**Background**

Lake associations, water suppliers and survey firms need depth maps of lake beds, often far from a boat ramp. Crewed boats are costly to keep out for days. We want an uncrewed survey catamaran that runs planned lines by itself, day and night, and needs only two people to launch it.

**Goals**

- Stay out for ten days with at most one visit to replenish it, surveying at 2 knots, also in a run of dull autumn days.
- Give 90 N of thrust in all, and turn when it has no way on.
- Work in water 250 mm deep, among weed and stones.
- Carry an echo sounder of up to 2 kg in clean water. The sounder has an M20 stem and needs a hole through the bottom.
- See boats and shore all round, and show an all-round white light.
- Let a person alongside stop thrust and power generation with one push. The light stays on.

**Constraints**

- Ready to launch, at most 65 kg. Two people lift it, one at each side, and each lifting point takes 520 N.
- At most 2.4 m long and 1.5 m wide. The hulls come off with hand tools for carriage.
- Whatever hangs lowest takes a sideways knock of 100 N.
- Fresh water, rain, spray, air up to 30 °C in full sun, and the chop of 2 km of open water.
- 30 craft a year. It is a mid-priced professional product: cost matters, but a failed deployment costs more.
- The maker is a small workboat firm with its own assembly, welding and electronics benches. It buys from the usual regional moulders, laminators, foundries, machine shops, sheet-metal shops and printing bureaus.

**Design reasoning**

**What the lake asks for**

1. **Energy.** Thrust at 2 knots and the sensors take about 71 W on average, an estimate to be tested. That is 71 × 24 = 1.7 kWh a day, or 8.5 kWh for five days.
   - *Batteries alone:* a 256 Wh lithium iron phosphate block weighs 2.5 kg, so 8.5 kWh weighs 83 kg. That is over the whole craft's limit.
   - *Solar:* a panel over the full 2.4 × 1.5 m, at 200 W/m² and one hour of full sun on a dull day, gives 0.7 kWh.
   - *Petrol generator:* at an estimated 1.52 litres a day, five days take 7.6 litres. I choose this, with two batteries as a buffer.

2. **Load cases.**
   - Lifting: 520 N a side.
   - Thrust: 45 N a side.
   - Knock on a guard: 100 N.
   - Twist: ashore on opposite corners, half of 56 kg rests 0.55 m from the middle of each hull, so 275 × 0.55 = 150 N m.

**One box that is also the beam**

3. **Bridge.** Two cross tubes would carry the hulls but still need a weatherproof equipment case. I make the case the beam: a welded box 480 mm long, 186 mm high and 1,270 mm across its feet, in 2 mm aluminium 5052. Where it is closed, the twist gives 150,000 / (2 × 480 × 186 × 2) = 0.4 MPa of shear. Stress gathers at the openings and feet, so 4 mm plates back the floor at each pair of hull pegs.

4. **Hulls.** Each is 2,130 × 260 mm, in HDPE with a 4 mm wall. Both sides are alike, so one rotomould serves 60 hulls a year. Laminated hulls would be lighter, but mean 60 lay-ups and a skin that chips on stones. Centres 1,090 mm apart give a beam of 1,350 mm.

5. **Hull joint.** Polyethylene creeps under a clamped bolt. Four pegs a side therefore enter necks 24 mm long in the hull, and an M8 bolt from below seats a washer on each peg's metal tip. The peg is as long as the neck, so the preload goes through metal. A neck moulded long or grown by heat is still pinched, and a short one leaves play, so its tolerance has to be set before release. The forward necks are 4 mm oblong: over 360 mm and 40 K, HDPE grows about 2 mm. Eight bolts and two plugs free both hulls.

**Thrust without a rudder**

6. **Steering.** A rudder does nothing without flow over it and adds a moving joint in weed. Two fixed thrusters steer by their difference: one alone gives 45 × 0.545 = 25 N m.

7. **Thruster.** A 76 mm propeller runs in a 78 mm nozzle, driven directly by a flooded motor. It needs about 0.5 N m at 3,000 rpm. The motor gives 9.55 / 160 = 0.06 N m an ampere, so 10 A covers it with losses. The 4.9 mm stainless shaft runs in two water-lubricated bushes, so there is no seal to wear. The nozzle is open aft, so the propeller comes off with the thruster in place.

8. **Guards.** A bent 12 mm stainless rod passes 4.5 mm below the nozzle. If one leg took the whole knock, it would see 100 × 110 / 170 = 65 MPa in bending, against a yield of about 200. A shorter skid forward keeps the sounder off the ground.

**Petrol beside electronics**

9. **Engine outside.** Inside the box, its heat and exhaust would share air with the batteries. It hangs on the rear wall, on a plate with four rubber mounts. An adapter holds engine and generator in line, with a jaw coupling between them.

10. **Generator.** The 35.8 cm³ engine gives 1.35 N m at 6,500 rpm, or 920 W at the shaft. The generator is rated for 1.5 N m. At 330 rpm a volt it gives 20 V at work, which its controller steps up. At the engine's 10,000 rpm limit it gives 30 V, under the 32 V of the bus parts. It also cranks the engine, with 2.4 N m at its peak.

11. **Throttle and choke.** Each servo has 0.3 N m on a 15 mm horn, which is 20 N at the link. Stall torque is 1 N m.

12. **Fuel bay.** A sealed bulkhead shuts off the port end. Ten slots in its front cover (4,660 mm²) and seven in its floor (4,940 mm²) let vapour out. The tank holds 9.3 litres, with both openings on top. It slides in from the front on a drawer.

13. **Cooling.** A 120 mm fan draws air up a baffled stack to starboard, past batteries and electronics, and out over the generator through a duct. At an estimated 59 m³/h the air carries 19 W/K and the skin 4 W/K. With 96 W of losses and 60 W of sun, the bay rises (96 + 60) / 23 = 7 K. The lid is white to take less sun.

**Wiring that fails in the right order**

14. **Protection.** Each thruster has a 15 A fuse, the main switch trips at 40 A, and the batteries' own protection acts at 50 A. The controller holds a fouled thruster to 14 A, and a short in its supply lead should open its own fuse first. That is to be tested, because the batteries' electronic protection can act faster than a fuse.

15. **Stop.** Two stop buttons, one on each upper slope of the bridge, and a contact on the main switch form one closed loop. Opening it drops the thrusters, earths the magneto and blocks cranking. The port button is ignition-protected, because the fuel bay lies below it, and its lead leaves the bay by a gland in the bulkhead. The lamp lies outside this loop, so it stays lit after a button is pressed.

16. **Leads and hoses.** Thruster leads run through a welded conduit to a sealed plug in each foot, so the port one crosses the fuel bay sealed off from its vapour. They leave the hull by a keel gland. Two 3 mm bore hoses, feed and return, join the tank to the carburettor, whose own pump draws the fuel.

17. **Top.** One lidar stands forward to starboard. A second, at the port after corner, looks astern past the engine; its plug enters the middle bay, clear of the fuel. The lamp is highest, 183 mm above the top.

**Making, at 30 a year**

- Hulls and fuel tank: rotomoulded, then routed.
- Bridge pan, shell, drawer and cradles: laser-cut and folded. Rib, bulkhead, lid and plates: laser-cut flat.
- Nozzles, propellers, thruster bases, air stack and duct: printed in PA12 powder, which allows pockets and baffles without tools.
- Adapter, filler neck and cap, pegs, shafts: turned.
- Handles, guards, skids and conduits: bent tube or rod.
- Bought: engine, generator, motors, coupling, servos, batteries, lidars, lamp, antennas, controllers, glands and fasteners.

**Assembly and service**

1. Weld the bosses into the hulls, pour foam into their ends, and fit drains, glands and sounder.
2. Build the thrusters on the bench. Fit them with guards, skids and propellers.
3. Weld rib, bulkhead and conduits into the shell, and pegs and foot plates into the pan. Join the two, leak-test the bulkhead and powder-coat.
4. Fit handles, top fittings, engine plate and air stack.
5. Join the foot plugs in the open, lower the bridge onto the hulls and bolt from below.
6. Slide in the tank, then fit filler and cover.
7. Hang the generator set from astern and slide the duct over the generator.
8. Fit tray, electronics box and batteries, try the stop from both sides, check the lidars' view with the engine in place, close the lid.

Batteries and electronics lift out through the lid.

**Check against the brief**

| Target | Verdict |
|---|---|
| Ten days, one refill | To be tested: at the estimated consumption, about 8.7 usable litres last 8.7 / 1.52 = 5.7 days |
| 2 knots; 90 N | To be tested |
| Turn at rest | Met: one thruster alone gives 25 N m, and needs no flow over a rudder |
| 250 mm of water | About 210 mm estimated; to be tested |
| Weed and stones | To be tested: guard and skid ride over stones, but nothing screens the nozzle's mouth from weed. If weed stops a thruster, the nozzle needs a screen |
| Sounder 2 kg, M20, clean water | Hole met. The place is 890 mm before the thrusters, but when running ahead it lies in the wake of the skid, whose rod ends 10 mm ahead of the sounder. Soundings there are to be tested; if they suffer, the skid must move off the keel's middle line. The hold of 2 kg in the 4 mm hull to be tested |
| View all round | Met with two lidars: from the forward one, the lamp's base hides about 7° astern, and the engine hood, 44 mm above the top, clips the port quarter. The after one sees that quarter, and astern until the engine begins 47° to starboard. It so reaches the line of the lamp's shadow, 640 mm to starboard of it, 640 / tan 47° = 600 mm farther aft, which is still between the hulls |
| All-round light | Met: the lens begins 130 mm above the top, and the lidars, next in height, end at 72 mm |
| One-push stop | Met: there is a button on each side, as one to starboard alone is out of reach from port |
| 65 kg | Likely, but to be weighed ready to launch: 45 kg dry is the design estimate; adding up the pieces gives 49 kg, or 56 kg with fuel, and more foam makes it 56 + 2 × 1 = 58 kg. A 2 kg sounder in place of the 0.32 kg one drawn makes it 60 kg |
| 520 N a side | To be tested at the box's welds and round its openings; the handle sees 66 MPa and the plain floor under 2 MPa |
| 2.4 × 1.5 m | Met: 2.13 × 1.35 m |
| Hulls off with hand tools | Met: eight M8 bolts and two plugs |
| 100 N knock | To be tested at the bosses that hold the guard's feet; the rod sees 65 MPa in bending |
| 30 °C and sun | 37 °C in the bay estimated; to be tested |
| Rain, spray, chop | To be tested, above all weld fatigue |
| Mid-priced | Not costed; parts and labour at 30 a year have to be added up before release |

A trade-off I accept:

- A full tank to port heels the craft by about 0.8°.

Two I do not accept:

- Cold cranking against compression is unproven. The generator's 2.4 N m must be shown to start a cold engine before release; if it can't, the engine needs a decompressor or the craft a stronger generator.

- Foam gives about 10 litres a hull, while each hull carries some 28 kg, and the port one 28 + 7 × 0.41 / 1.09 = 31 kg when the tank, 0.41 m from the middle, is full. A flooded hull would settle until the bridge's end dips. That end holds petrol to port and the batteries' air intake to starboard, and lies only 2 mm above the hull, so with a fifth to spare each hull needs 1.2 × 31 − 10 = 27 litres more foam, about 1 kg. Until it has that, staying afloat with a flooded hull is missed.

**What comes next**

The model that follows does not have the extra foam yet, and its cold start is unproven. Both hold up its release:

1. Find room for it among the wells, clear of the hatches, the leads and the water's way to drain and leak probe, and settle how it is poured there.
2. Flood the port hull on trial, with ballast in place of a full tank.
3. Crank a cold engine with the generator on the bench, and choose a decompressor or a stronger generator if it doesn't start.

design.py (build123d, millimetres) builds the pieces and their assembly, and ends with product, the parts list, where each made piece names the folder of its shop programs. Its other words: bodies: what moves as one, the first standing still; joins: how the copies of a body hold; joints: a tree, each at 0 in the pose drawn; loops: pins that close a linkage; cables: drawn only; order: each copy with the way it comes from, and how far; show: about six seconds of the product at work; yearly: how many are made in a year; spec: the ratings, loads, sizes and flows of such a product; drives: what moves each axis; tools: tool points with their payload; balances: it walks, flies, swims or balances. Part 1 of 4:

FILE: design.py
"""Uncrewed survey catamaran with a petrol generator and two fixed thrusters. +x is forward, +y is port."""
import functools
import math
from bisect import bisect
from itertools import accumulate

from build123d import *


SIDES = (1, -1)  # port, starboard
AHEAD, ASTERN, PORT, STARBOARD, UP, DOWN = (1, 0, 0), (-1, 0, 0), (0, 1, 0), (0, -1, 0), (0, 0, 1), (0, 0, -1)
LOW = (Align.CENTER, Align.CENTER, Align.MIN)
CLEAR = {3: 3.4, 4: 4.5, 5: 5.5, 6: 6.6, 8: 9, 12: 12.3, 16: 16.3, 20: 20.5}  # clearance holes by thread
SINK = {3: 6.8, 4: 9, 5: 11.3}  # countersinks for ISO 10642
CLINCH_HOLE, POST_HOLE = {4: 5.4, 5: 6.4}, 7.2
GASKET, SQUEEZED = 2, 1.6  # solid rubber gaskets as cut and as fitted
FOAM, FOAM_FITTED, SPACER_D = 3, 2, 10  # closed-cell gaskets as cut and as fitted, and the metal at each screw that sets the gap

# Hull, from the middle of its keel
HULL_CENTRES, HULL_LENGTH, HULL_WALL = 1090, 2130, 4
KEEL = 125  # over the foot of the weed guards
STEM = 40  # length of the rounded ends
HULL_LINES = [  # x, half beam, keel line, deck line, fullness above and below, height of the widest line
    (0, 130, -10, 213, 4, 2.6, 121),
    (300, 127, -10, 213, 4, 2.6, 121),
    (550, 112, -7, 208, 4, 2.5, 124),
    (700, 93, -1, 201, 3.6, 2.4, 129),
    (850, 66, 10, 194, 3.2, 2.2, 139),
    (960, 42, 24, 189, 2.8, 2.1, 149),
    (HULL_LENGTH / 2, 26, 39, 186, 2.5, 2, 155)]
SADDLE, SADDLE_HALF, RAMP, SEAT = 192, 244, 14, 201  # the flat under the bridge, and the flats under the hatches
HATCH_X, HATCH_A, HATCH_B, HATCH_END_R, HATCH_T = 406, 145, 92, 70, 5
HATCH_SCREW_INSET, HATCH_RIM = 11, 26
INSERT_AF, INSERT_LENGTH, INSERT_TAPPED = 8, 12, 9  # blind hexagon M5 inserts
BOSS_D, BOSS_HEAD, BOSS_LENGTH = 14, 19, 15  # each insert comes moulded into a polyethylene boss, which is spin-welded flush into the hull
FOOT_BOLTS = (360, 80)  # four M8 a foot, driven from below through wells in the hull
WELL_D, WELL_NECK, WELL_BORE, WELL_FLOAT = (44, 36), 24, 17, 4  # the forward necks are oblong, so that the hull can grow
PEG_D, PEG_FLANGE, PEG_SPIGOT, PEG_TAPPED, FOOT_WASHER = 16, 36, (20, 9), 19, (9, 28, 3)
SOCKET_X, SOCKET_ROOM, FOOT_GASKET, PLUG_LENGTH = -208, 32, 52, 55  # the sealed plug aft in each foot
FOAM_FROM, FOAM_TILT = 640, 30  # where the foam begins on the keel, and the lean of its face
DRAIN_AT, DRAIN_D, SOUNDER_X, PROBE_REACH = (622, 20), 22, 370, 30  # ashore it lies bow down, so the drain is at the forward foam

# Thruster: Z is its axis, forward; X is up; z = 0 is the back of the base. Under water
THRUSTER_X, THRUSTER_DROP = -520, 60
HUB_D, HUB_BORE, BASE_LENGTH, WEB = 40, 34, 15, (5.5, 9)
TUBE_D, TUBE_END, TUBE_BOSS, BUSH_SEAT, STATOR_BORE, STATOR_Z = 11.06, -18, 15, 7, 11.1, (-16.5, -2.5)
ARM_TIP, ARM_WIDTH, ARM_FOOT = 43.5, 8, (-5, 4)
NOSE_TIP, NOSE_SCREW_R, NOSE_SEAT, SPINNER = 54, 14.5, 24, 14
LEAD_D, LEAD_R, LEAD_Z, LEAD_HOLE, GLAND_SEAL = 7.5, 12, 38, 8.5, 24  # the motor lead, 3 x 1.5 mm2, and its way
BELL_D, BELL_END, BELL_SCREW_R = 35, -24, 10
PROP_D, PROP_PITCH, PROP_BLADES, PROP_Z, PROP_END = 76, 75, 3, -14, -28
BLADE = [(15, 20, 3.4), (23, 27, 2.8), (31, 32, 2.2), (38.5, 24, 1.6)]  # radius, chord, thickness
SHAFT_D, SHAFT_PRESS, SHAFT_END, SHAFT_GROOVE = 4.9, 5.03, 18, (4.2, 3.2)  # 0.1 of play for the film of water
SHAFT_TAIL, CLIP_GROOVE = -26.5, (4, 0.75)  # for an E-clip DIN 6799 4
COLLAR_D, COLLAR_BORE, COLLAR_W, COLLAR_Z, COLLAR_KEY = 12, 5, 6, 10.1, 45
THROAT_R, NOZZLE_R, NOZZLE_Z = 39, 48.5, (-39, 6)
PAD_TOP, PAD_Z, PAD_HOLES = 52, -21, 19  # four M3 inserts on a 19 mm square
BRACKET_SCREWS, BRACKET_WIDTH = (-76, 64), 56
GUARD_D, GUARD_BEND, GUARD_FOOT, GUARD_FOOT_HOLES = 12, 24, (30, 56, 3), 36
GUARD = ((THRUSTER_X - 138, THRUSTER_X + 158), 40, KEEL, (90, 55))  # its feet along the hull, the run from a foot to its bend, depth, rake aft and forward
SKID = ((455, -GUARD[0][0]), 25, 60, (45, 35))  # likewise; it keeps the sounder off the ground

# Bridge, from the middle of its underside
DECK = KEEL + SADDLE + FOAM_FITTED
SHEET, BEND_R = 2, 3
BRIDGE_LENGTH, BRIDGE_HEIGHT = 480, 186
BRIDGE_EDGE = [(635, 0), (635, 27), (540, 118), (380, BRIDGE_HEIGHT)]  # half the end view: y, z
REAR = -BRIDGE_LENGTH / 2
LID, LID_R, LID_T = (424, 520), 20, 2.5
LID_OPENING, OPENING_R, LID_SCREW_FRAME = (380, 470), 8, (402, 494)
LIDAR_AT, LIDAR_D, LIDAR_BANDS, LIDAR_PINS = (170, -320), 103, (19, 57, 72), 88.9
LIDAR_PLUG_AT, MAST_AT, PUCK_AT, DOME_AT, FILLER_AT = (92, -288), (-195, -318), (-8, -322), (200, 320), (14, 331)
AFTER_LIDAR_AT, AFTER_PLUG_AT = (-185, 320), (-224, 225)  # it stands a quarter turn from the forward one, and its plug enters the middle bay, clear of the fuel
MAST_PCD, MAST_HEIGHT, MAST_HOLE, MAST_SOCKET, FILLER_PCD = 50, 183, 12, (26, 40), 57
BUTTON_AT, STUB_AT = (-193, 28), (54, 104)  # x, and distance up the upper starboard slope
PORT_BUTTON_AT = (SOCKET_X, 60)  # likewise to port, aft of the tank and above the conduit
WHIP_AT = (438, 138)  # y, z on the rear wall
HANDLE_UP, HANDLE_SPAN, HANDLE_RISE, HANDLE_D, HANDLE_WALL = 57, 220, 44, 19, 1.5
HANDLE_FOOT_D, HANDLE_FOOT_T = 34, 6
HANDLE_PLATE, ACCESS_D = (280, 80, 4), 25  # a plate backs the sheet, and a socket reaches each bolt through the floor
FOOT_PLATE, FOOT_PLATE_R, FOOT_PLATE_EYE = (100, 120, 4), 10, 34  # a plate backs the floor at each pair of pegs
FOOT_PLATE_END = BRIDGE_LENGTH / 2 - SHEET - BEND_R
RIB_Y, RIB_WINDOW, RIB_SILL = 256, (350, 146), 14
RIB_WAYS, GROMMET_HOLE = [(SOCKET_X, 140), (-SOCKET_X, 140)], 25
CONDUIT_D, CONDUIT_WALL, CONDUIT_BEND, CONDUIT_Y, CONDUIT_Z = 24, 3, 60, 250, 66  # from the middle bay into each hull
CONDUIT_DROP, CONDUIT_TAPPED, CONDUIT_VENT = 24, 14, (3, -7)
LOOM_AT, IGNITION_AT, HOSES_AT = (125, 70), (125, 37), (278, 154)  # y, z on the rear wall
SWITCH_AT, CHARGE_AT, SWITCH_BODY, SWITCH_POLES = (-60, 130), (60, 130), (44, 24, 50), 17  # y, z on the front wall
INTAKE_AT, OUTLET_AT = (150, -340), (-140, 100)  # cooling air, through the floor; the forward lidar's screw is driven through the intake's hole
STACK, STACK_SPIGOT, STACK_BAFFLES, BAY_FAN, BAY_FAN_HOLES = (122, 100), 116, ((1, 30), (-1, 80)), (120, 25, 116), 105
STACK_R, STACK_POST, STACK_PILOT, BAY_FAN_HUB, BAY_FAN_RING_PITCH = 16, 10, 3.3, 48, 7
AIR_WALL, BAFFLE_FALL, SPIGOT_LENGTH, SPIGOT_PLAY, SPIGOT_LEAD = 2, 8, SHEET + 3, 0.6, 0.8  # of air stack and generator duct
GRILLE_BAR, GRILLE_PITCH, GRILLE_BARS = 1.5, (11.5, 30), (9, 3)  # in both their spigots
DUCT, DUCT_SILL, DUCT_ROOF, DUCT_SCREWS, DUCT_POST_H = (108, 92), 48, 10, (98, 82), 16  # its roof falls so many degrees to port
DUCT_SPIGOT, DUCT_SPIGOT_Y = (86, 68, 10), -11  # length, width, corner; it lies under the baffle
HOOD_D, HOOD_LENGTH, HOOD_EYE = 96, 70, 80  # round the generator, with room for it to move on its mounts
LIMBER_HOLES = [(225, y) for y in (460, 235, -235, -460, -620)]  # and as far aft

# Fuel bay, in the port end of the bridge: welded off from the rest, and open to the air at the front and below
BAY_OPENING = [(274, 20), (548, 20), (548, 95), (380, 166), (274, 166)]  # y, z in the front wall
COVER_Y, COVER_FOOT, COVER_SCREWS = (262, 568), 6, [(290, 12.5), (410, 12.5), (558, 30), (558, 80), (460, 141), (300, 175)]
COVER_SLOTS, FLOOR_SLOTS, SLOT_W = ((410, 60), 60, 25, 10), ((0, 355), 90, 70, 7), 8  # middle, length, pitch, count
BAY_DRAIN = (225, 620, 10)  # and as far aft
TANK_X, TANK_Y, TANK_LENGTH, TANK_TOP, TANK_SHOULDER, TANK_R, TANK_WALL = 20, (290, 535), 406, 146, (404, 90), 12, 4
TANK_ROOM, TANK_MOUTH, PICKUP_AT, PICKUP_HOLE, PICKUP_D, PICKUP_PITCH = 6, 48, (156, 365), 30, 24, 12  # polyethylene grows 3% in petrol
DRAWER_Z, DRAWER_Y, DRAWER_SIDE, DRAWER_WIDTH = 22, (276, 543), 22, TANK_LENGTH + 2 * (TANK_ROOM + SHEET)
TANK_Z = DRAWER_Z + SHEET
DRAWER_POSTS, DRAWER_PADS = ([(TANK_X + s * 150, y) for s in SIDES] for y in (284, 470))
TANK_PAD_UP, STRAP_X, STRAP_W, STRAP_T, STRAP_SLOT = 65, 100, 25, 1.5, (27, 3)
HOSE_D, BARB_D, GROMMET_SQUEEZE = 6, 3.8, 0.8  # fuel hose of 3 mm bore
BULKHEAD_GLANDS = [(SOCKET_X, WHIP_AT[1]), (PICKUP_AT[0] + PICKUP_PITCH, HOSES_AT[1]), (DOME_AT[0], 160), (PORT_BUTTON_AT[0], 97)]  # x, z: whip, level probe, dome, port stop button
NECK_FLANGE, NECK_T, NECK_D, NECK_DEPTH, NECK_BORE, NECK_THREAD_END = 68, 4, 42, 55, 37, -16
NECK_SEAL, NECK_BLEED = (38, 7), (2, -50)  # the O-ring's bore, and a hole that lets the air over the fuel reach the cap's vents
FILLER_THREAD, FILLER_PITCH = 36, 2
CAP_D, CAP_H, CAP_R, CAP_PLUG, CAP_RELIEF, CAP_HOLLOW, CAP_VENTS = 64, 14, 4, 20, (33, 10), (26, 7), 15
CAP_SPIGOT, CAP_GROOVE = (37.9, 6.6), (34.8, 2.2, 2.8)  # for an O-ring 34 x 2: diameter, from the shoulder, width

# Generator set, from the crank's axis on the clutch face
CRANK_Z, CLUTCH_GAP = 77, 16
MOUNTS, MOUNT_H = (144, 118), 20
ENGINE_PILOT, ENGINE_PCD = 78, 96  # the engine's clutch face, four M6
ADAPTER_D, ADAPTER_FLANGE = 112, CLUTCH_GAP + SHEET + MOUNT_H
ADAPTER_SPIGOT, ADAPTER_BARREL, ADAPTER_BORE, ADAPTER_LENGTH, ADAPTER_WALL = 4, 70, 58, 80, 6
ADAPTER_SEAT, ADAPTER_COUNTERBORE, ADAPTER_TAPPED, WINDOW_D, WINDOW_X, WINDOW_TURN, AIR_HOLE = 14, 11, 14, 20, 63, 55, 10
GENERATOR_PILOT, GENERATOR_PCD, PILOT_PLAY = 20, 44, 0.04
ADAPTER_MOUTH, ADAPTER_DRAIN = (66, 8), (5, 4)  # catches spray from the engine's fan, and drains it outside the wall
ADAPTER_FLAT, BLOCK, BLOCK_X, BLOCK_SCREWS, BLOCK_TAPPED = 52, (40, 10), 6, 24, 12  # the servos' seat
WALL_HOLE, BOOT_D, BOOT_T, ENGINE_PLATE = 124, 144, 6, (170, 136, 5)
LEAD_SLOT, ADAPTER_SCREW_TURN = (110, 30, 4), 30  # the generator's leads pass the engine plate in a slot, between the adapter's screws
FLYWHEEL_FACE, FLYWHEEL_BOLTS, STUB_PILOT, STUB_FLANGE = -12, 50, (16, 3), (64, 6)
STUB_D, STUB_FIT, STUB_END, GENERATOR_SHAFT = 14, 0.02, 29, 10
KEY_LENGTH, KEYS = 16, {STUB_D: (5, 3, 2.3), GENERATOR_SHAFT: (3, 1.8, 1.4)}  # DIN 6885 A, by shaft: width, depth in the shaft and in the hub
COUPLING_D, COUPLING_HUB, COUPLING_GAP, CLAMP_R, CLAMP_SEAT = 55, 20, 18, 18, 8
FAN_D, FAN_W, FAN_BLADES, FAN_HUB, FAN_PCD = 64, 10, 9, 24, 16
CARBURETTOR_NIPPLES, ENGINE_STOP = [(-35, 66, 36), (-35, 66, 48)], (-24, 72, -40)  # feed and return, and the magneto's terminal
SERVO_X, SERVO_Z, SERVO_Y, HORN, LINK, LINK_Y = (-95, -55), -8, 81, 15, 50, 98  # throttle, choke
SERVO_CASE, SERVO_AXIS, SERVO_HOLES = (40.4, 20), 10.1, [(x, y) for x in (-34.85, 14.65) for y in (-5, 5)]  # standard servo
SERVO_PLATE = (72, 66, 8)
SPINDLE_D, SPINDLE_FLATS, ARM_T = 6, 4, 3
LINK_W, LINK_T, LINK_HOLE, LINKAGE_SWING = 10, 2, 4.2, 35

# Electronics, in the bridge's frame
TRAY_X, TRAY_WIDTH, TRAY_Z, TRAY_NOTCH = (-188, 0), 456, 14, (-82, -55, 150)  # the notch leaves room for the generator and the air outlet
TRAY_TOP = TRAY_Z + SHEET
TRAY_POSTS = [(-10, -176), (-20, 0), (-10, 176), (-181, -220), (-181, -118), (-181, 220)]
UNITS = {  # middle, turn, size
    "fuse block": ((-45, -100), 90, (100, 56, 32)),
    "contactor": ((-55, 0), 90, (44, 44, 38)),
    "generator controller": ((-45, 100), 90, (100, 60, 25)),
    "port controller": ((-48, 203), 0, (64, 34, 20)),
    "starboard controller": ((-48, -203), 0, (64, 34, 20)),
    "router": ((-140, -169), 90, (90, 66, 28)),
    "autopilot": ((-135, -82), 0, (80, 50, 22)),
    "ignition relay": ((-136, 174), 0, (48, 30, 25))}
EAR, EAR_T, TERMINAL_H = 6, 3, 4
CONTROLLER_TERMINALS = {"motor": (-22, 0), "supply": (0, 0), "signal": (22, 0)}
TERMINALS = {  # from each unit's middle
    "fuse block": {"plus": (-18, -40), "minus": (-4, -40), "starboard": (18, -40), "port": (18, 10), "from contactor": (-18, 10), "to contactor": (-4, 22),
                   "generator plus": (-18, 42), "generator minus": (-4, 42), "board": (18, 32.5)},
    "contactor": {"in": (6, -12), "out": (-10, -12), "coil": (14, 4.5)},
    "generator controller": {"u": (-20, 38), "v": (-7, 38), "w": (6, 38), "hall": (19, 38), "plus": (-18, -41.5), "minus": (-4, -41.5), "signal": (18, -41.5)},
    "port controller": CONTROLLER_TERMINALS,
    "starboard controller": CONTROLLER_TERMINALS,
    "router": {"data": (22, 34), "computer": (22, 16), "after lidar": (22, -16), "puck": (-22, -16), "stub": (-22, 2), "whip": (-22, 34)},
    "autopilot": {"data": (28, 14), "port": (28, 0), "starboard": (28, -14), "dome": (-28, 14), "puck": (-28, -14)},
    "ignition relay": {"coil": (14, 0), "stop": (0, 0), "contact": (-14, 0)}}
BOX_X, BOX, BOX_WALL, BOX_LID, BOX_FLANGE = 96, (160, 220, 75), 3, 10, 12
BOX_FEET, BOX_CORNERS = (BOX[0] + BOX_FLANGE, 200), (146, 206)
ENTRY, ENTRY_WINDOW, ENTRY_SCREWS, ENTRY_Z, ENTRY_PITCH = (48, 178, 14), (32, 154), (32, 166), (72, 56), 9  # a split frame, whose window passes the plugs
ENTRIES = {  # the leads into the box from starboard to port, in the upper and the lower row by turns: diameter
    "supply": 4, "autopilot": 5, "network": 5, "stop": 4, "router": 5, "lamp": 4, "starboard hull": 5, "lidar": 6,
    "contactor": 3.5, "fan": 3, "switch": 3.5, "servos": 5, "ignition": 4, "fuel": 5, "generator": 4, "port hull": 4}
BOARD_X, BOARD_SIZE, BOARD_T, BOARD_Z = 70, (88, 180), 1.6, TRAY_Z + BOX_WALL + 8
BOARD_HOLES = [(x, y) for x in (-39, 39) for y in (-84, 84)] + [(-5, 0), (39, 0)]
PLUG_ROWS, LINK_PLUG, USB_AT = (54, 38), (107, -16), (88, 24)
PLUGS = {name: (PLUG_ROWS[k % 2], (k - (len(ENTRIES) - 1) / 2) * ENTRY_PITCH, ENTRY_Z[k % 2]) for k, name in enumerate(ENTRIES)}
COMPUTER_X, COMPUTER_HOLES, JACK_PITCH = 144, (49, 58), 18
GAP_PAD = (35, 35, 9)  # as bought; squeezed under the computer, it leads the processor's heat into the box
BATTERY, BATTERY_X, BATTERY_Y, BATTERY_POLES = (98, 151, 95), 100, 174, (60, -62)  # forward, one each side of the box, against the engine's weight
CRADLE, CRADLE_SCREWS = (104, 176, 30), (60, 159)


def aim(at, way, x_dir=None):
    """A place whose z axis points along way."""
    return Plane(origin=at, z_dir=way, x_dir=x_dir).location


def grid(size):
    return [(i * size[0] / 2, j * size[1] / 2) for i in (-1, 1) for j in (-1, 1)]


def polar(r, degrees):
    return r * math.cos(math.radians(degrees)), r * math.sin(math.radians(degrees))


def ring(pcd, count, start=0, centre=(0, 0)):
    return [tuple(c + v for c, v in zip(centre, polar(pcd / 2, start + 360 * k / count))) for k in range(count)]


def on_slope(slope, x, up, side):
    """A place on the bridge's lower (1) or upper (2) slope, so far up from that slope's foot; z points out."""
    (y0, z0), (y1, z1) = BRIDGE_EDGE[slope:slope + 2]
    run = Vector(0, side * (y1 - y0), z1 - z0).normalized()
    return aim(Vector(x, side * y0, z0) + run * up, (0, side * run.Z, -side * run.Y), AHEAD)


def oval_points(inset):
    """Eight points round a hatch, on the line that lies so far inside its edge."""
    reach, r = HATCH_A - HATCH_END_R, HATCH_END_R - inset
    x, y = polar(r, 60)
    return [(s * (HATCH_A - inset), 0) for s in SIDES] + [(0, s * (HATCH_B - inset)) for s in SIDES] + grid((2 * (reach + x), 2 * y))


def under_handle(x, side):
    """Where the axis of a handle's bolt meets the floor."""
    foot = Plane(on_slope(1, x, HANDLE_UP, side))
    return x, round(foot.origin.Y - foot.z_dir.Y * (foot.origin.Z - SHEET / 2) / foot.z_dir.Z)


HATCH_SCREWS = oval_points(HATCH_SCREW_INSET)
DECK_INSERTS = [(end * HATCH_X + x, y) for end in (-1, 1) for x, y in HATCH_SCREWS]
GUARD_SCREWS = [(x, s * GUARD_FOOT_HOLES / 2) for x in GUARD[0] + SKID[0] for s in SIDES]
KEEL_INSERTS = [(THRUSTER_X + x, 0) for x in BRACKET_SCREWS] + GUARD_SCREWS
LID_SCREWS = [(s * LID_SCREW_FRAME[0] / 2, y) for s in SIDES for y in (-210, -70, 70, 210)] + [(x, s * LID_SCREW_FRAME[1] / 2) for s in SIDES for x in (-140, 0, 140)]
MAST_SCREWS, FILLER_SCREWS = ring(MAST_PCD, 3, 0, MAST_AT), ring(FILLER_PCD, 3, 90, FILLER_AT)
UNIT_SCREWS = [(x + u, y + v) for (x, y), turn, size in UNITS.values() for u, v in ring(size[0] + 2 * EAR, 2, turn)]
BOX_SCREWS = [(BOX_X + x, y) for x, y in grid(BOX_FEET)]
SHELL_TOP_HOLES = [(*LIDAR_AT, CLEAR[6]), *((x, y, 4.2) for x, y in ring(LIDAR_PINS, 2, 0, LIDAR_AT)),
                   (*AFTER_LIDAR_AT, CLEAR[6]), *((x, y, 4.2) for x, y in ring(LIDAR_PINS, 2, 90, AFTER_LIDAR_AT)), (*MAST_AT, MAST_HOLE), (*FILLER_AT, NECK_D + 0.6),
                   *((*at, CLEAR[12]) for at in (LIDAR_PLUG_AT, AFTER_PLUG_AT, PUCK_AT, DOME_AT)), *((*at, CLINCH_HOLE[5]) for at in LID_SCREWS),
                   *((*at, CLINCH_HOLE[4]) for at in MAST_SCREWS + FILLER_SCREWS)]
SHELL_SLOPE_HOLES = [(2, *BUTTON_AT, -1, CLEAR[20]), (2, *PORT_BUTTON_AT, 1, CLEAR[20]), (2, *STUB_AT, -1, 8.3), *((1, end * HANDLE_SPAN / 2, HANDLE_UP, s, CLEAR[6]) for s in SIDES for end in SIDES)]
FOOT_PEGS = [(x, s * HULL_CENTRES / 2 + y) for s in SIDES for x, y in grid(FOOT_BOLTS)]
CRADLE_POSTS = [(BATTERY_X + x, s * BATTERY_Y + y) for s in SIDES for x, y in grid(CRADLE_SCREWS[::-1])]
ACCESS_HOLES = [under_handle(end * HANDLE_SPAN / 2, s) for s in SIDES for end in SIDES]
STACK_HOLES = grid((BAY_FAN_HOLES, BAY_FAN_HOLES))
STACK_SCREWS = [(x + u, y + v) for (x, y), holes in ((INTAKE_AT, STACK_HOLES), (OUTLET_AT, grid(DUCT_SCREWS))) for u, v in holes]
ADAPTER_SCREWS = grid(polar(ENGINE_PCD, ADAPTER_SCREW_TURN))
CONDUIT_HOLE, PEG_HOLE = CONDUIT_D + 0.4, PEG_SPIGOT[0] + 0.2
FLOOR_HOLES = [*((*at, PEG_HOLE) for at in FOOT_PEGS), *((SOCKET_X, s * HULL_CENTRES / 2, CONDUIT_HOLE) for s in SIDES), *((*at, ACCESS_D) for at in ACCESS_HOLES),
               *((*at, POST_HOLE) for at in TRAY_POSTS + CRADLE_POSTS + BOX_SCREWS + DRAWER_POSTS), (*INTAKE_AT, STACK_SPIGOT + SPIGOT_PLAY),
               *((*at, CLEAR[4]) for at in STACK_SCREWS), *((end * x, y, d) for end in SIDES for x, y, d in [BAY_DRAIN, *((*at, 5) for at in LIMBER_HOLES)])]
REAR_HOLES = [(0, CRANK_Z, WALL_HOLE), *((y, CRANK_Z + z, CLEAR[6]) for y, z in grid(MOUNTS)), (*LOOM_AT, CLEAR[20]), (*IGNITION_AT, CLEAR[12]), (*WHIP_AT, CLEAR[12]), (*HOSES_AT, GROMMET_HOLE)]
FRONT_HOLES = [(*SWITCH_AT, CLEAR[12]), (*CHARGE_AT, CLEAR[20]), *((*at, CLINCH_HOLE[4]) for at in COVER_SCREWS)]


# ---------------------------------------------------------------- hulls

def hull_section(x, beam, keel, deck, above, below, mid):
    """The outline across the hull at x: two halves of superellipses that meet on the widest line."""
    edges = []
    for high, power in ((deck - mid, above), (keel - mid, below)):
        turns = [k * math.pi / 400 for k in range(401)]
        fine = [Vector(x, beam * math.copysign(abs(math.cos(t)) ** (2 / power), math.cos(t)), mid + high * abs(math.sin(t)) ** (2 / power) * (0 < k < 400)) for k, t in enumerate(turns)]
        run = [0, *accumulate((b - a).length for a, b in zip(fine, fine[1:]))]
        spots = [(bisect(run, s := run[-1] * k / 16) - 1, s) for k in range(1, 16)]
        points = [fine[0], *(fine[i] + (fine[i + 1] - fine[i]) * ((s - run[i]) / (run[i + 1] - run[i])) for i, s in spots), fine[-1]]
        ways = [Vector(0, 0, math.copysign(run[-1] / 16, way * high)) for way in (1, -1)]
        edges.append(Edge.make_spline(points, ways, parameters=list(range(17)), scale=False))
    return Wire(edges)


def hull_line(x):
    """The row of HULL_LINES at any x, on fair curves through the given rows."""
    rows = HULL_LINES
    rates = [[(v - u) / (b[0] - a[0]) for u, v in zip(a, b)] for a, b in zip(rows, rows[1:])]
    slopes = [[1] + [0] * 6, *([2 * p * q / (p + q) if p * q > 0 else 0 for p, q in zip(a, b)] for a, b in zip(rates, rates[1:])), rates[-1]]
    k = min(bisect([r[0] for r in rows], x), len(rows) - 1) - 1
    h = rows[k + 1][0] - rows[k][0]
    t = (x - rows[k][0]) / h
    return [(1 + 2 * t) * (1 - t) ** 2 * a + t * (1 - t) ** 2 * h * p + t * t * (3 - 2 * t) * b + t * t * (t - 1) * h * q for a, b, p, q in zip(rows[k], rows[k + 1], slopes[k], slopes[k + 1])]


def hull_row(x, wall, f=1):
    """The section at x, for the outside or for the room that lies a wall inside it; f shrinks it in the rounded ends."""
    start = HULL_LENGTH / 2 - STEM
    _, beam, keel, deck, above, below, mid = hull_line(x)
    x = min(x, start) + max(x - start, 0) * (STEM - wall) / STEM
    beam, keel, deck = beam - wall, keel + wall * (1 + max((mid - keel) / beam - 1.5, 0) / 20), deck - wall
    sizes = (math.sqrt(beam * (deck - mid)), math.sqrt(beam * (mid - keel)))
    fuller = [-1 / math.log2((2 ** (-1 / n) * (r + wall) - wall / math.sqrt(2)) / r) for n, r in zip((above, below), sizes)]  # an even wall at the shoulders
    return x, f * beam, mid + f * (keel - mid), mid + f * (deck - mid), *fuller, mid


def hull_rows(wall):
    """Sections from stern to bow."""
    start = HULL_LENGTH / 2 - STEM
    half = [hull_row(start - back, wall) for back in (start, 920, 820, 720, 620, 525, 435, 350, 275, 210, 155, 110, 72, 42, 18, 0)]
    half += [hull_row(start + STEM * math.sqrt(1 - f * f), wall, f) for f in (0.96, 0.87, 0.75, 0.62, 0.48, 0.34, 0.2)]
    return [(-r[0], *r[1:]) for r in half[:0:-1]] + half


@functools.cache
def hull_body(wall=0):
    """The hull as one solid, with the flats for keel, saddle and hatches."""
    step = SADDLE_HALF + 0.3 * wall
    side = [(HULL_LENGTH, wall), (HULL_LENGTH, SEAT - wall), (step + RAMP, SEAT - wall), (step, SADDLE - wall)]
    with BuildPart() as body:
        add(Solid.make_loft([hull_section(*row) for row in hull_rows(wall)]))
        with BuildSketch(Plane.XZ):
            Polygon(*side, *[(-x, z) for x, z in side[::-1]], align=None)
        extrude(amount=HULL_CENTRES, both=True, mode=Mode.INTERSECT)
    return body.part


def oval(inset=0):
    """A hatch's outline of four arcs, so far inside the cover's edge."""
    reach = HATCH_A - HATCH_END_R
    side_r = (reach ** 2 + HATCH_B ** 2 - HATCH_END_R ** 2) / (2 * (HATCH_B - HATCH_END_R))
    u, v = polar(HATCH_END_R - inset, math.degrees(math.atan2(side_r - HATCH_B, reach)))
    with BuildSketch() as sketch:
        with BuildLine():
            for s in SIDES:
                ThreePointArc((s * (reach + u), -s * v), (s * (HATCH_A - inset), 0), (s * (reach + u), s * v))
                ThreePointArc((s * (reach + u), s * v), (0, s * (HATCH_B - inset)), (-s * (reach + u), s * v))
        make_face()
    return sketch.sketch


DECK_BOSSES, KEEL_BOSSES = [Pos(x, y, SEAT) for x, y in DECK_INSERTS], [aim((x, y, 0), DOWN, AHEAD) for x, y in KEEL_INSERTS]
HULL_KEEL_HOLES = [(THRUSTER_X + LEAD_Z, 0, CLEAR[16]), (*DRAIN_AT, DRAIN_D), (SOUNDER_X, 0, CLEAR[20])]


def drilled(holes):
    """A sketch of round holes, each (x, y, diameter)."""
    with BuildSketch() as sketch:
        for x, y, d in holes:
            with Locations((x, y)):
                Circle(d / 2)
    return sketch.sketch


def well(oblong, wall):
    """A tube from keel to saddle, which props the saddle and ends in a neck for a peg of the bridge"""
    with BuildPart() as core:
        Cone(WELL_D[0] / 2 + wall, WELL_D[1] / 2 + wall, SADDLE - WELL_NECK + wall, align=LOW)
        fillet(core.faces().sort_by(Axis.Z)[-1].edges(), 1.5 + wall)
        with BuildSketch():
            if oblong:
                SlotCenterToCenter(WELL_FLOAT, WELL_BORE + 2 * wall)
            else:
                Circle(WELL_BORE / 2 + wall)
        extrude(amount=SADDLE)
    return core.part


def wells(wall=0):
    return [Pos(x, y) * well(x > 0, wall) for x, y in grid(FOOT_BOLTS)]


@functools.cache
def moulded_hull(wall=0):
    """What the mould encloses, or the room that stays inside the wall."""
    with BuildPart() as body:
        add(hull_body(wall))
        add(wells(wall), mode=Mode.SUBTRACT)
    return body.part


def make_hull():
    with BuildPart() as hull:
        add(moulded_hull())
        add(moulded_hull(HULL_WALL), mode=Mode.SUBTRACT)
        with BuildSketch(Plane.XY.offset(SEAT)):  # hatch openings
            with Locations((HATCH_X, 0), (-HATCH_X, 0)):
                add(oval(HATCH_RIM))
        extrude(amount=-2 * HULL_WALL, mode=Mode.SUBTRACT)
        with Locations(*DECK_BOSSES, *KEEL_BOSSES):
            CounterSinkHole(BOSS_D / 2, BOSS_HEAD / 2, 2 * HULL_WALL, 90)
        with Locations((SOCKET_X, 0, SADDLE)):  # conduit and plug pass here
            Hole(SOCKET_ROOM / 2, 2 * HULL_WALL)
        with BuildSketch():  # gland, drain and sounder
            add(drilled(HULL_KEEL_HOLES))
        extrude(amount=2 * HULL_WALL, mode=Mode.SUBTRACT)
    return hull.part


def make_hatch_cover():
    with BuildPart() as cover:
        extrude(oval(), HATCH_T)
        chamfer(cover.faces().sort_by(Axis.Z)[-1].edges(), 1)
        with Locations(*[(x, y, HATCH_T) for x, y in HATCH_SCREWS]):
            CounterSinkHole(CLEAR[5] / 2, SINK[5] / 2, counter_sink_angle=90)
    return cover.part


def make_hatch_gasket():
    with BuildPart() as gasket:
        with BuildSketch():
            add(oval(1))
            add(oval(HATCH_RIM), mode=Mode.SUBTRACT)
            with Locations(*HATCH_SCREWS):
                Circle(SPACER_D / 2, mode=Mode.SUBTRACT)
        extrude(amount=FOAM)
    return gasket.part


def peg_profile():
    """Radius and z of a foot peg, from its tip to its spigot; z = 0 is the bridge's underside."""
    tip, (spigot, high) = -FOAM_FITTED - WELL_NECK, PEG_SPIGOT
    return [(PEG_D / 2 - 1, tip), (PEG_D / 2, tip + 2), (PEG_D / 2, -FOAM_FITTED), (PEG_FLANGE / 2, -FOAM_FITTED), (PEG_FLANGE / 2, 0), (spigot / 2, 0), (spigot / 2, high - 0.5), (spigot / 2 - 0.5, high)]


def make_foot_peg():
    """Welded into the bridge's floor. It locates the hull, and the bolt's washer seats on its tip, so that no preload goes through the plastic"""
    outside = peg_profile()
    with BuildPart() as peg:
        with BuildSketch(Plane.XZ):
            Polygon((0, outside[0][1]), *outside, (0, outside[-1][1]), align=None)
        revolve(axis=Axis.Z)
        with Locations(aim((0, 0, outside[0][1]), DOWN)):
            Hole(4, PEG_TAPPED)
            Hole(3.4, PEG_TAPPED + 4)
    return peg.part


def make_foot_plate():
    """Leads the pegs' loads into the bridge's wall; x runs from the middle of the foot. The aft ones pass the conduit"""
    with BuildPart() as plate:
        with BuildSketch():
            with Locations((FOOT_PLATE_END, 0)):
                RectangleRounded(*FOOT_PLATE[:2], FOOT_PLATE_R, align=(Align.MAX, Align.CENTER))
            with Locations(*[(FOOT_BOLTS[0] / 2, s * FOOT_BOLTS[1] / 2) for s in SIDES]):
                Circle(PEG_HOLE / 2, mode=Mode.SUBTRACT)
            with Locations((-SOCKET_X, 0)):
                Circle(FOOT_PLATE_EYE / 2, mode=Mode.SUBTRACT)
        extrude(amount=FOOT_PLATE[2])
    return plate.part


def make_foot_gasket():  # round the conduit
    return flat_ring(SOCKET_ROOM, FOOT_GASKET, FOAM)


# ---------------------------------------------------------------- thrusters

def make_thruster_base():
    with BuildPart() as base:
        Cylinder(HUB_D / 2, BASE_LENGTH, align=LOW)
        for turn in range(0, 360, 90):  # swept arms, each with a foot for the nozzle
            way = (*polar(1, turn), 0)
            for r, z, chord in ((HUB_D / 2 - 2, 7.5, 13), (THROAT_R - 3, -0.5, 8)):
                with BuildSketch(Plane((*polar(r, turn), z), UP, way)):
                    SlotOverall(chord, 5)
            loft()
            with BuildSketch(Plane((*polar(ARM_TIP, turn), sum(ARM_FOOT) / 2), UP, way)):
                RectangleRounded(ARM_FOOT[1] - ARM_FOOT[0], ARM_WIDTH, 1)
            extrude(amount=THROAT_R - 4 - ARM_TIP)
            with Locations(aim((*polar(ARM_TIP, turn), 0), way)):
                Hole(1.15, 8)
        for z0, z1 in ((0, WEB[0]), (WEB[1], BASE_LENGTH)):
            with Locations((0, 0, z0)):
                Cylinder(HUB_BORE / 2, z1 - z0, align=LOW, mode=Mode.SUBTRACT)
        with Locations((0, 0, STATOR_Z[1])):  # boss for the bearing tube, and the stator's shoulder
            Cylinder(TUBE_BOSS / 2, WEB[0] - STATOR_Z[1], align=LOW)
        with Locations(*[(0, s * NOSE_SCREW_R, 2) for s in SIDES]):
            Cylinder(3.5, BASE_LENGTH - 2, align=LOW)
        with Locations(*[(0, s * NOSE_SCREW_R, BASE_LENGTH) for s in SIDES]):
            Hole(1.15, 9)
        Hole(STATOR_BORE / 2)
        with Locations((LEAD_R, 0), *ring(2 * LEAD_R, 1, 180)):  # the lead's way, and one for cooling water
            Hole(LEAD_HOLE / 2)
        with Locations(Location((*polar(HUB_D / 2, COLLAR_KEY), BASE_LENGTH), (0, 0, COLLAR_KEY))):  # notch for the collar's key
            Box(10, 5, 9, mode=Mode.SUBTRACT)
    return base.part


def make_bearing_tube():
    """The stator's seat and the bushes' bore are cut in one setting, which keeps the motor's air gap even."""
    with BuildPart() as tube:
        with Locations((0, 0, TUBE_END)):
            Cylinder(TUBE_D / 2, WEB[1] - TUBE_END, align=LOW)
        chamfer(tube.faces().sort_by(Axis.Z)[0].edges(), 0.4)
        Hole(BUSH_SEAT / 2)
    return tube.part


def make_nose_cone():
    with BuildPart() as nose:
        with BuildSketch(Plane.XZ):
            with BuildLine():
                Polyline((0, NOSE_TIP), (0, BASE_LENGTH), (HUB_D / 2, BASE_LENGTH), (HUB_D / 2, NOSE_SEAT + 4))
                Spline((HUB_D / 2, NOSE_SEAT + 4), (14, 44), (0, NOSE_TIP), tangents=((0, 1), (-1, 0)))
            make_face()
        revolve(axis=Axis.Z)
        with Locations((0, 0, BASE_LENGTH)):  # room for collar and shaft
            Cylinder(COLLAR_D / 2 + 2, 6, align=LOW, mode=Mode.SUBTRACT)
        with Locations((HUB_D / 2, 0, BASE_LENGTH)):  # the lead's slot
            Box(2 * (HUB_D / 2 - LEAD_R + 5), LEAD_HOLE, LEAD_Z + 4 - BASE_LENGTH, align=LOW, mode=Mode.SUBTRACT)
        with Locations(*[(0, s * NOSE_SCREW_R, NOSE_TIP) for s in SIDES]):
            CounterBoreHole(1.7, 3.2, NOSE_TIP - NOSE_SEAT)
    return nose.part


def make_nozzle():  # open aft, so that the propeller comes off with the thruster in place
    aft, fore = NOZZLE_Z
    with BuildPart() as nozzle:
        with BuildSketch(Plane.XZ):
            with BuildLine():
                Polyline((THROAT_R + 3, aft), (THROAT_R + 1, aft), (THROAT_R, -20), (THROAT_R, -5))
                ThreePointArc((THROAT_R, -5), (THROAT_R + 1.5, 1.5), (44.5, fore))
                ThreePointArc((44.5, fore), (NOZZLE_R - 1, 3), (NOZZLE_R, -2))
                ThreePointArc((NOZZLE_R, -2), (NOZZLE_R - 2, -21), (THROAT_R + 3, aft))
            make_face()
        revolve(axis=Axis.Z)
        pad = Plane((PAD_TOP, 0, PAD_Z), UP, AHEAD)
        with BuildSketch(pad):
            RectangleRounded(PAD_HOLES + 10, PAD_HOLES + 10, 5)
        extrude(amount=THROAT_R + 1.5 - PAD_TOP)
        with Locations(pad):
            with Locations(*grid((PAD_HOLES, PAD_HOLES))):
                Hole(2, 7.5)
        for turn in range(0, 360, 90):
            way = (*polar(1, turn), 0)
            with Locations(Location((*polar(ARM_TIP - 5, turn), ARM_FOOT[0]), (0, 0, turn))):  # pocket for an arm's foot
                Box(10.5, ARM_WIDTH + 0.5, 15, align=LOW, mode=Mode.SUBTRACT)
            with Locations(aim((*polar(NOZZLE_R + 1, turn), 0), way)):
                CounterBoreHole(1.7, 3.1, 3, 8)
    return nozzle.part


def propeller(hand):
    with BuildPart() as prop:
        for k in range(PROP_BLADES):
            turn = 360 * k / PROP_BLADES
            for r, chord, thick in BLADE:
                with BuildSketch(Plane((*polar(r, turn), PROP_Z), (*polar(1, turn + 90), 0), (*polar(1, turn), 0))):
                    SlotOverall(chord, thick, rotation=hand * math.degrees(math.atan(PROP_PITCH / (2 * math.pi * r))))
            loft()
        Cylinder(PROP_D / 2, PROP_D, mode=Mode.INTERSECT)
        with Locations((0, 0, PROP_END)):
            Cylinder(HUB_D / 2, -1 - PROP_END, align=LOW)
        with BuildSketch(Plane.XZ):  # spinner
            with Locations((0, PROP_END)):
                Ellipse(HUB_D / 2, SPINNER)
                Rectangle(HUB_D, HUB_D, align=(Align.MIN, Align.MAX), mode=Mode.INTERSECT)
        revolve(axis=Axis.Z)
        for d, z in ((BELL_D + 0.5, BELL_END), (10.5, PROP_END)):  # room for the bell, and for the shaft's clip
            with Locations((0, 0, z)):
                Cylinder(d / 2, -z, align=LOW, mode=Mode.SUBTRACT)
        with Locations(*[aim((x, y, PROP_END - SPINNER), DOWN) for x, y in ring(2 * BELL_SCREW_R, 2, 90)]):
            CounterBoreHole(CLEAR[3] / 2, 3.2, SPINNER, SPINNER + 5)
        with Locations(*[aim((x, y, PROP_END - SPINNER), DOWN) for x, y in ring(2 * BELL_SCREW_R, 2)]):  # cooling water leaves here
            Hole(2.5, SPINNER + 5)
    return prop.part


def make_right_propeller():
    return propeller(1)


def make_left_propeller():
    with BuildPart() as prop:
        add(mirror(propeller(1), Plane.XZ, mode=Mode.PRIVATE))
    return prop.part

def shaft_profile():
    """Radius and z along the thruster's shaft: the groove for the collar's screw, journal, press seat and the clip's groove."""
    r, seat, groove, mid = SHAFT_D / 2, SHAFT_PRESS / 2, SHAFT_GROOVE, COLLAR_Z + COLLAR_W / 2
    return [(r - 0.4, SHAFT_END), (r, SHAFT_END - 0.4), (r, mid + groove[1] / 2), (groove[0] / 2, mid + groove[1] / 2), (groove[0] / 2, mid - groove[1] / 2), (r, mid - groove[1] / 2),
            (r, TUBE_END - 1), (seat, TUBE_END - 1.3), (seat, BELL_END), (CLIP_GROOVE[0] / 2, BELL_END), (CLIP_GROOVE[0] / 2, BELL_END - CLIP_GROOVE[1]),
            (r, BELL_END - CLIP_GROOVE[1]), (r, SHAFT_TAIL + 0.4), (r - 0.4, SHAFT_TAIL)]


def make_thruster_shaft():
    with BuildPart() as shaft:
        with BuildSketch(Plane.XZ):
            Polygon((0, SHAFT_TAIL), *shaft_profile()[::-1], (0, SHAFT_END), align=None)
        revolve(axis=Axis.Z)
    return shaft.part


def make_shaft_collar():
    with BuildPart() as collar:
        Cylinder(COLLAR_D / 2, COLLAR_W, align=LOW)
        chamfer(collar.faces().sort_by(Axis.Z)[-1].edges(), 0.4)
        Hole(COLLAR_BORE / 2)
        with Locations(aim((COLLAR_D / 2, 0, COLLAR_W / 2), AHEAD)):
            Hole(1.5, COLLAR_D / 2)
    return collar.part


def make_thruster_bracket():
    """Lies in its own frame with x forward and its top on z = 0."""
    thick, mid = THRUSTER_DROP - PAD_TOP, sum(BRACKET_SCREWS) / 2
    with BuildPart() as bracket:
        with BuildSketch():
            with Locations((mid, 0)):
                Ellipse(BRACKET_SCREWS[1] - mid + 14, BRACKET_WIDTH / 2)
        extrude(amount=-thick)
        with Locations(*[aim((x, 0, -thick), DOWN) for x in BRACKET_SCREWS]):
            CounterSinkHole(CLEAR[5] / 2, SINK[5] / 2, counter_sink_angle=90)
        with Locations(*[(PAD_Z + x, y, 0) for x, y in grid((PAD_HOLES, PAD_HOLES))]):
            CounterSinkHole(CLEAR[3] / 2, SINK[3] / 2, counter_sink_angle=90)
        with Locations((LEAD_Z, 0, 0)):  # room for the keel gland
            Hole(GLAND_SEAL / 2 + 1)
    return bracket.part


def guard_corners(feet, lead, depth, rake):
    """The centre line of weed guard or skid from its after end, in the hull's frame: x, z."""
    top, low = -GUARD_FOOT[2] - GUARD_D / 2, GUARD_D / 2 - depth
    aft, fore = feet[0] + lead, feet[1] - lead
    runs = [(top - low) / math.tan(math.radians(a)) for a in rake]
    return [(feet[0] - GUARD_FOOT[0] / 2, top), (aft, top), (aft + runs[0], low), (fore - runs[1], low), (fore, top), (feet[1] + GUARD_FOOT[0] / 2, top)]


def bent_rod(corners):
    with BuildPart() as guard:
        with BuildLine(Plane.XZ) as path:
            FilletPolyline(*corners, radius=GUARD_BEND)
        with BuildSketch(Plane(path.line @ 0, z_dir=path.line % 0)):
            Circle(GUARD_D / 2)
        sweep(path=path.line)
    return guard.part


def make_weed_guard():
    return bent_rod(guard_corners(*GUARD))


def make_skid():
    return bent_rod(guard_corners(*SKID))


def make_guard_foot():  # its two screws take a knock from the side
    with BuildPart() as foot:
        with BuildSketch():
            RectangleRounded(*GUARD_FOOT[:2], 6)
            with GridLocations(0, GUARD_FOOT_HOLES, 1, 2):
                Circle(CLEAR[5] / 2 + 0.25, mode=Mode.SUBTRACT)
        extrude(amount=GUARD_FOOT[2])
    return foot.part


# ---------------------------------------------------------------- bridge

def bridge_outline(inset, foot):
    """The bridge's end view, so far inside its skin, from the height foot up."""
    half = [Vector(*p) for p in BRIDGE_EDGE] + [Vector(0, BRIDGE_HEIGHT)]
    inward = [(b - a).normalized().rotate(Axis.Z, 90) for a, b in zip(half, half[1:])]
    corners = [(half[0].X - inset, foot)] + [tuple(p + (m + n) * (inset / (1 + m.dot(n))))[:2] for p, m, n in zip(half[1:], inward, inward[1:])]
    with BuildSketch() as sketch:
        Polygon(*corners, *[(-y, z) for y, z in corners[::-1]], align=None)
        fillet(sketch.vertices().filter_by(lambda v: v.Y > foot + 1), BEND_R + SHEET - inset)
    return sketch.sketch


def make_bridge_shell():
    """Top and both faceted ends, folded from one sheet."""
    with BuildPart() as shell:
        with BuildSketch(Plane.YZ):
            add(bridge_outline(0, 0))
            add(bridge_outline(SHEET, -1), mode=Mode.SUBTRACT)
        extrude(amount=BRIDGE_LENGTH / 2, both=True)
        with BuildSketch(Plane.XY.offset(BRIDGE_HEIGHT)):
            RectangleRounded(*LID_OPENING, OPENING_R)
            add(drilled(SHELL_TOP_HOLES))
        extrude(amount=-SHEET, mode=Mode.SUBTRACT)
        for slope, x, up, side, d in SHELL_SLOPE_HOLES:
            with Locations(on_slope(slope, x, up, side)):
                Hole(d / 2, 2 * SHEET)
    return shell.part


def channel(width, height, radius):
    """A rectangle on y = 0 whose lower corners are rounded."""
    with BuildSketch() as sketch:
        Rectangle(width, height, align=(Align.CENTER, Align.MIN))
        fillet(sketch.vertices().group_by(Axis.Y)[0], radius)
    return sketch.sketch


def slots(middle, length, pitch, count):
    """A row of air slots, each along the sketch's y."""
    with BuildSketch() as sketch:
        with Locations(middle):
            with GridLocations(pitch, 0, count, 1):
                SlotOverall(length, SLOT_W, rotation=90)
    return sketch.sketch


def outlet_outline(inset=0):
    """The generator duct's spigot seen from above, so far inside its skin."""
    length, width, corner = DUCT_SPIGOT
    with BuildSketch() as sketch:
        with Locations((0, DUCT_SPIGOT_Y)):
            RectangleRounded(length - 2 * inset, width - 2 * inset, corner - inset)
    return sketch.sketch


def floor_cuts():
    with BuildSketch() as sketch:
        add(drilled(FLOOR_HOLES))
        add(slots(*FLOOR_SLOTS))
        with Locations(OUTLET_AT):
            add(outlet_outline(-SPIGOT_PLAY / 2))
    return sketch.sketch


def front_cuts():  # the tank slides in here
    with BuildSketch() as sketch:
        Polygon(*BAY_OPENING, align=None)
        fillet(sketch.vertices(), 4)
        add(drilled(FRONT_HOLES))
    return sketch.sketch


def make_bridge_pan():
    """Floor, front wall and rear wall, folded from one sheet."""
    with BuildPart() as pan:
        with BuildSketch(Plane.XZ):
            add(channel(BRIDGE_LENGTH, BRIDGE_HEIGHT, BEND_R + SHEET))
            with Locations((0, SHEET)):
                add(channel(BRIDGE_LENGTH - 2 * SHEET, BRIDGE_HEIGHT, BEND_R), mode=Mode.SUBTRACT)
        extrude(amount=BRIDGE_EDGE[0][0], both=True)
        with BuildSketch(Plane.YZ):
            add(bridge_outline(SHEET, -1))
        extrude(amount=BRIDGE_LENGTH, both=True, mode=Mode.INTERSECT)
        extrude(floor_cuts(), SHEET, dir=UP, mode=Mode.SUBTRACT)
        with BuildSketch(Plane.YZ.offset(REAR)):
            add(drilled(REAR_HOLES))
        extrude(amount=SHEET, mode=Mode.SUBTRACT)
        with BuildSketch(Plane.YZ.offset(-REAR)):
            add(front_cuts())
        extrude(amount=-SHEET, mode=Mode.SUBTRACT)
    return pan.part


def rib_outline():
    """x along the craft, y up from the bridge's underside."""
    with BuildSketch() as sketch:
        with Locations((0, SHEET)):
            add(channel(BRIDGE_LENGTH - 2 * SHEET, BRIDGE_HEIGHT - 2 * SHEET, BEND_R + 0.5))
        with Locations((SOCKET_X, CONDUIT_Z)):
            Circle(CONDUIT_HOLE / 2, mode=Mode.SUBTRACT)
    return sketch.sketch


def make_rib():  # to starboard
    with BuildPart() as rib:
        with BuildSketch():
            add(rib_outline())
            with Locations((0, RIB_SILL + RIB_WINDOW[1] / 2)):
                RectangleRounded(*RIB_WINDOW, 20, mode=Mode.SUBTRACT)
            add(drilled([(*at, GROMMET_HOLE) for at in RIB_WAYS]), mode=Mode.SUBTRACT)
        extrude(amount=SHEET)
    return rib.part


def make_bulkhead():  # to port: it shuts the fuel bay off from the electrics
    with BuildPart() as bulkhead:
        with BuildSketch():
            add(rib_outline())
            add(drilled([(*at, CLEAR[16]) for at in BULKHEAD_GLANDS]), mode=Mode.SUBTRACT)
        extrude(amount=SHEET)
    return bulkhead.part


CONDUIT_RUN = HULL_CENTRES / 2 - CONDUIT_Y


def make_conduit():
    """Takes the leads and the hull's air between hull and middle bay, past the fuel; x points inboard"""
    with BuildPart() as conduit:
        with BuildLine(Plane.XZ) as path:
            FilletPolyline((0, -CONDUIT_DROP), (0, CONDUIT_Z), (CONDUIT_RUN, CONDUIT_Z), radius=CONDUIT_BEND)
        with BuildSketch(Plane.XY.offset(-CONDUIT_DROP)):
            Circle(CONDUIT_D / 2)
            Circle(CONDUIT_D / 2 - CONDUIT_WALL, mode=Mode.SUBTRACT)
        sweep(path=path.line)
        with Locations(aim((0, 0, -CONDUIT_DROP), DOWN)):  # M20 x 1.5 for the socket
            Hole(10, CONDUIT_TAPPED)
        with Locations(aim((0, CONDUIT_D / 2, CONDUIT_VENT[1]), PORT)):  # the hull breathes here
            Hole(CONDUIT_VENT[0] / 2, CONDUIT_D)
    return conduit.part


def grille():
    """Crossed bars, which keep fingers and leaves out of an air hole."""
    with BuildSketch() as sketch:
        with GridLocations(GRILLE_PITCH[0], 0, GRILLE_BARS[0], 1):
            Rectangle(GRILLE_BAR, STACK_SPIGOT)
        with GridLocations(0, GRILLE_PITCH[1], 1, GRILLE_BARS[1]):
            Rectangle(STACK_SPIGOT, GRILLE_BAR)
    return sketch.sketch


def make_air_stack():
    """Stands on the floor over the intake, and carries the bay fan. Two baffles throw spray back, and it runs out through the spigot"""
    side, high = STACK
    with BuildPart() as stack:
        with BuildSketch():
            RectangleRounded(side, side, STACK_R)
        outside = extrude(amount=high)
        with BuildSketch(Plane.XY.offset(AIR_WALL)):
            RectangleRounded(side - 2 * AIR_WALL, side - 2 * AIR_WALL, STACK_R - AIR_WALL)
            with Locations(*STACK_HOLES):
                Circle(STACK_POST / 2, mode=Mode.SUBTRACT)
        extrude(amount=high - 2 * AIR_WALL, mode=Mode.SUBTRACT)
        for s, z in STACK_BAFFLES:
            with BuildSketch(Plane.XZ):
                Polygon(*[(s * x, z + rise) for x, rise in ((side / 2 - 1, 0), (side / 2 - 1, AIR_WALL), (-6, AIR_WALL - BAFFLE_FALL), (-6, -BAFFLE_FALL))][::s], align=None)
            extrude(amount=side / 2 - 1, both=True)
        add(outside, mode=Mode.INTERSECT)
        with Locations((0, 0, -SPIGOT_LENGTH)):
            Cylinder(STACK_SPIGOT / 2, SPIGOT_LENGTH, align=LOW)
        chamfer(stack.faces().sort_by(Axis.Z)[0].edges(), SPIGOT_LEAD)
        with BuildSketch(Plane.XY.offset(-SPIGOT_LENGTH)):
            Circle(STACK_SPIGOT / 2 - AIR_WALL)
            add(grille(), mode=Mode.SUBTRACT)
        extrude(amount=SPIGOT_LENGTH + AIR_WALL, mode=Mode.SUBTRACT)
        with Locations((0, 0, high)):
            Hole(BAY_FAN[2] / 2, AIR_WALL)
            with Locations(*STACK_HOLES):
                Hole(STACK_PILOT / 2, high)
    return stack.part


def duct_outlines(inset):
    """End views of the generator duct's stack and of its hood, so far inside their skins. One roof runs from the hood over the stack."""
    half, r, axis = DUCT[1] / 2 - inset, HOOD_D / 2 - inset, Vector(-OUTLET_AT[1], CRANK_Z - SHEET)
    crown, neck, sill = axis + polar(r, 90 - DUCT_ROOF), AIR_WALL - DUCT[1] / 2, DUCT_SILL - AIR_WALL + inset

    def roof(y):
        return y, crown.Y - (y - crown.X) * math.tan(math.radians(DUCT_ROOF))

    with BuildSketch(Plane.YZ) as stack:
        Polygon((-half, inset), (half, inset), roof(half), roof(-half), align=None)
    with BuildSketch(Plane.YZ.offset(DUCT[0] / 2 - HOOD_LENGTH)) as hood:
        with Locations(axis):
            Circle(r)
        Polygon((crown.X, sill), (neck, sill), roof(neck), roof(crown.X), align=None)
    return stack.sketch, hood.sketch


def make_generator_duct():
    """The bay's air leaves by both ends of its hood, and takes the generator's heat down through the floor. A baffle and the roof throw spray back"""
    root = AIR_WALL - DUCT[1] / 2
    with BuildPart() as duct:
        for inset, mode in ((0, Mode.ADD), (AIR_WALL, Mode.SUBTRACT)):
            stack, hood = duct_outlines(inset)
            extrude(stack, DUCT[0] / 2 - inset, both=True, mode=mode)
            extrude(hood, HOOD_LENGTH - inset, dir=AHEAD, mode=mode)
        with Locations(aim((DUCT[0] / 2, -OUTLET_AT[1], CRANK_Z - SHEET), AHEAD)):
            Hole(HOOD_EYE / 2, AIR_WALL)
        with BuildSketch(Plane.YZ):  # baffle
            Polygon((root, DUCT_SILL), (root, DUCT_SILL - AIR_WALL), (0, DUCT_SILL - BAFFLE_FALL - AIR_WALL), (0, DUCT_SILL - BAFFLE_FALL), align=None)
        extrude(amount=DUCT[0] / 2 - AIR_WALL, both=True)
        with Locations(*grid(DUCT_SCREWS)):
            Box(STACK_POST, STACK_POST, DUCT_POST_H, align=LOW)
            Cylinder(STACK_PILOT / 2, DUCT_POST_H, align=LOW, mode=Mode.SUBTRACT)
        extrude(outlet_outline(), SPIGOT_LENGTH, dir=DOWN)
        chamfer(duct.faces().sort_by(Axis.Z)[0].edges(), SPIGOT_LEAD)
        with BuildSketch(Plane.XY.offset(-SPIGOT_LENGTH)):
            add(outlet_outline(AIR_WALL))
            add(grille(), mode=Mode.SUBTRACT)
        extrude(amount=SPIGOT_LENGTH + AIR_WALL, mode=Mode.SUBTRACT)
    return duct.part


def make_lid():  # of the bridge's own alloy, so that both grow alike in the sun
    with BuildPart() as lid:
        with BuildSketch():
            RectangleRounded(*LID, LID_R)
            add(drilled([(*at, CLEAR[5]) for at in LID_SCREWS]), mode=Mode.SUBTRACT)
        extrude(amount=LID_T)
    return lid.part


def make_lid_gasket():
    with BuildPart() as gasket:
        with BuildSketch():
            RectangleRounded(LID[0] - 2, LID[1] - 2, LID_R - 1)
            RectangleRounded(*LID_OPENING, OPENING_R, mode=Mode.SUBTRACT)
            with Locations(*LID_SCREWS):
                Circle(SPACER_D / 2, mode=Mode.SUBTRACT)
        extrude(amount=FOAM)
    return gasket.part


HANDLE_R = ((HANDLE_SPAN / 2) ** 2 + HANDLE_RISE ** 2) / (2 * HANDLE_RISE)
HANDLE_ARC = 2 * math.degrees(math.asin(HANDLE_SPAN / 2 / HANDLE_R)) + 10  # as rolled, before its ends are faced


def make_handle():
    with BuildPart() as handle:
        with BuildLine(Plane.XZ) as path:
            CenterArc((0, HANDLE_RISE - HANDLE_R), HANDLE_R, 90 - HANDLE_ARC / 2, HANDLE_ARC)
        with BuildSketch(Plane(path.line @ 0, z_dir=path.line % 0)):
            Circle(HANDLE_D / 2)
            Circle(HANDLE_D / 2 - HANDLE_WALL, mode=Mode.SUBTRACT)
        sweep(path=path.line)
        split(bisect_by=Plane.XY)
    return handle.part


def make_handle_foot():
    with BuildPart() as foot:
        Cylinder(HANDLE_FOOT_D / 2, HANDLE_FOOT_T, align=LOW)
        chamfer(foot.faces().sort_by(Axis.Z)[-1].edges(), 0.5)
        Hole(3)
    return foot.part


def make_handle_plate():
    with BuildPart() as plate:
        with BuildSketch():
            RectangleRounded(*HANDLE_PLATE[:2], 10)
            with GridLocations(HANDLE_SPAN, 0, 2, 1):
                Circle(CLEAR[6] / 2, mode=Mode.SUBTRACT)
        extrude(amount=HANDLE_PLATE[2])
    return plate.part


DRAWER_NUTS = [(x - TANK_X, y, CLINCH_HOLE[4]) for x, y in DRAWER_POSTS]
CRADLE_HOLES = [(*at, CLEAR[4]) for at in grid(CRADLE_SCREWS)]
DRAWER_SLOTS = [(s * STRAP_X, y) for s in SIDES for y in (TANK_Y[0] - STRAP_T / 2, TANK_Y[1] + STRAP_T / 2)]
CRADLE_SLOTS = [(0, s * (BATTERY[1] + STRAP_T) / 2) for s in SIDES]


def trough(width, y, z, side, holes, straps):
    """A sheet with both sides folded up, holes for its screws and slots for straps."""
    with BuildPart() as sheet:
        with BuildSketch(Plane.XZ.offset(-y[1])):
            for inset in (0, SHEET):
                with Locations((0, z + inset)):
                    add(channel(width - 2 * inset, side, BEND_R + SHEET - inset), mode=Mode.SUBTRACT if inset else Mode.ADD)
        extrude(amount=y[1] - y[0])
        with BuildSketch(Plane.XY.offset(z)):
            add(drilled(holes))
            with Locations(*straps):
                SlotOverall(sum(STRAP_SLOT), STRAP_SLOT[1])
        extrude(amount=SHEET, mode=Mode.SUBTRACT)
    return sheet.part


def make_drawer():  # carries the tank
    return trough(DRAWER_WIDTH, DRAWER_Y, DRAWER_Z, DRAWER_SIDE, DRAWER_NUTS, DRAWER_SLOTS)


def make_battery_cradle():  # the heads of its screws stop the battery endways
    return trough(CRADLE[0], (-CRADLE[1] / 2, CRADLE[1] / 2), 0, CRADLE[2], CRADLE_HOLES, CRADLE_SLOTS)
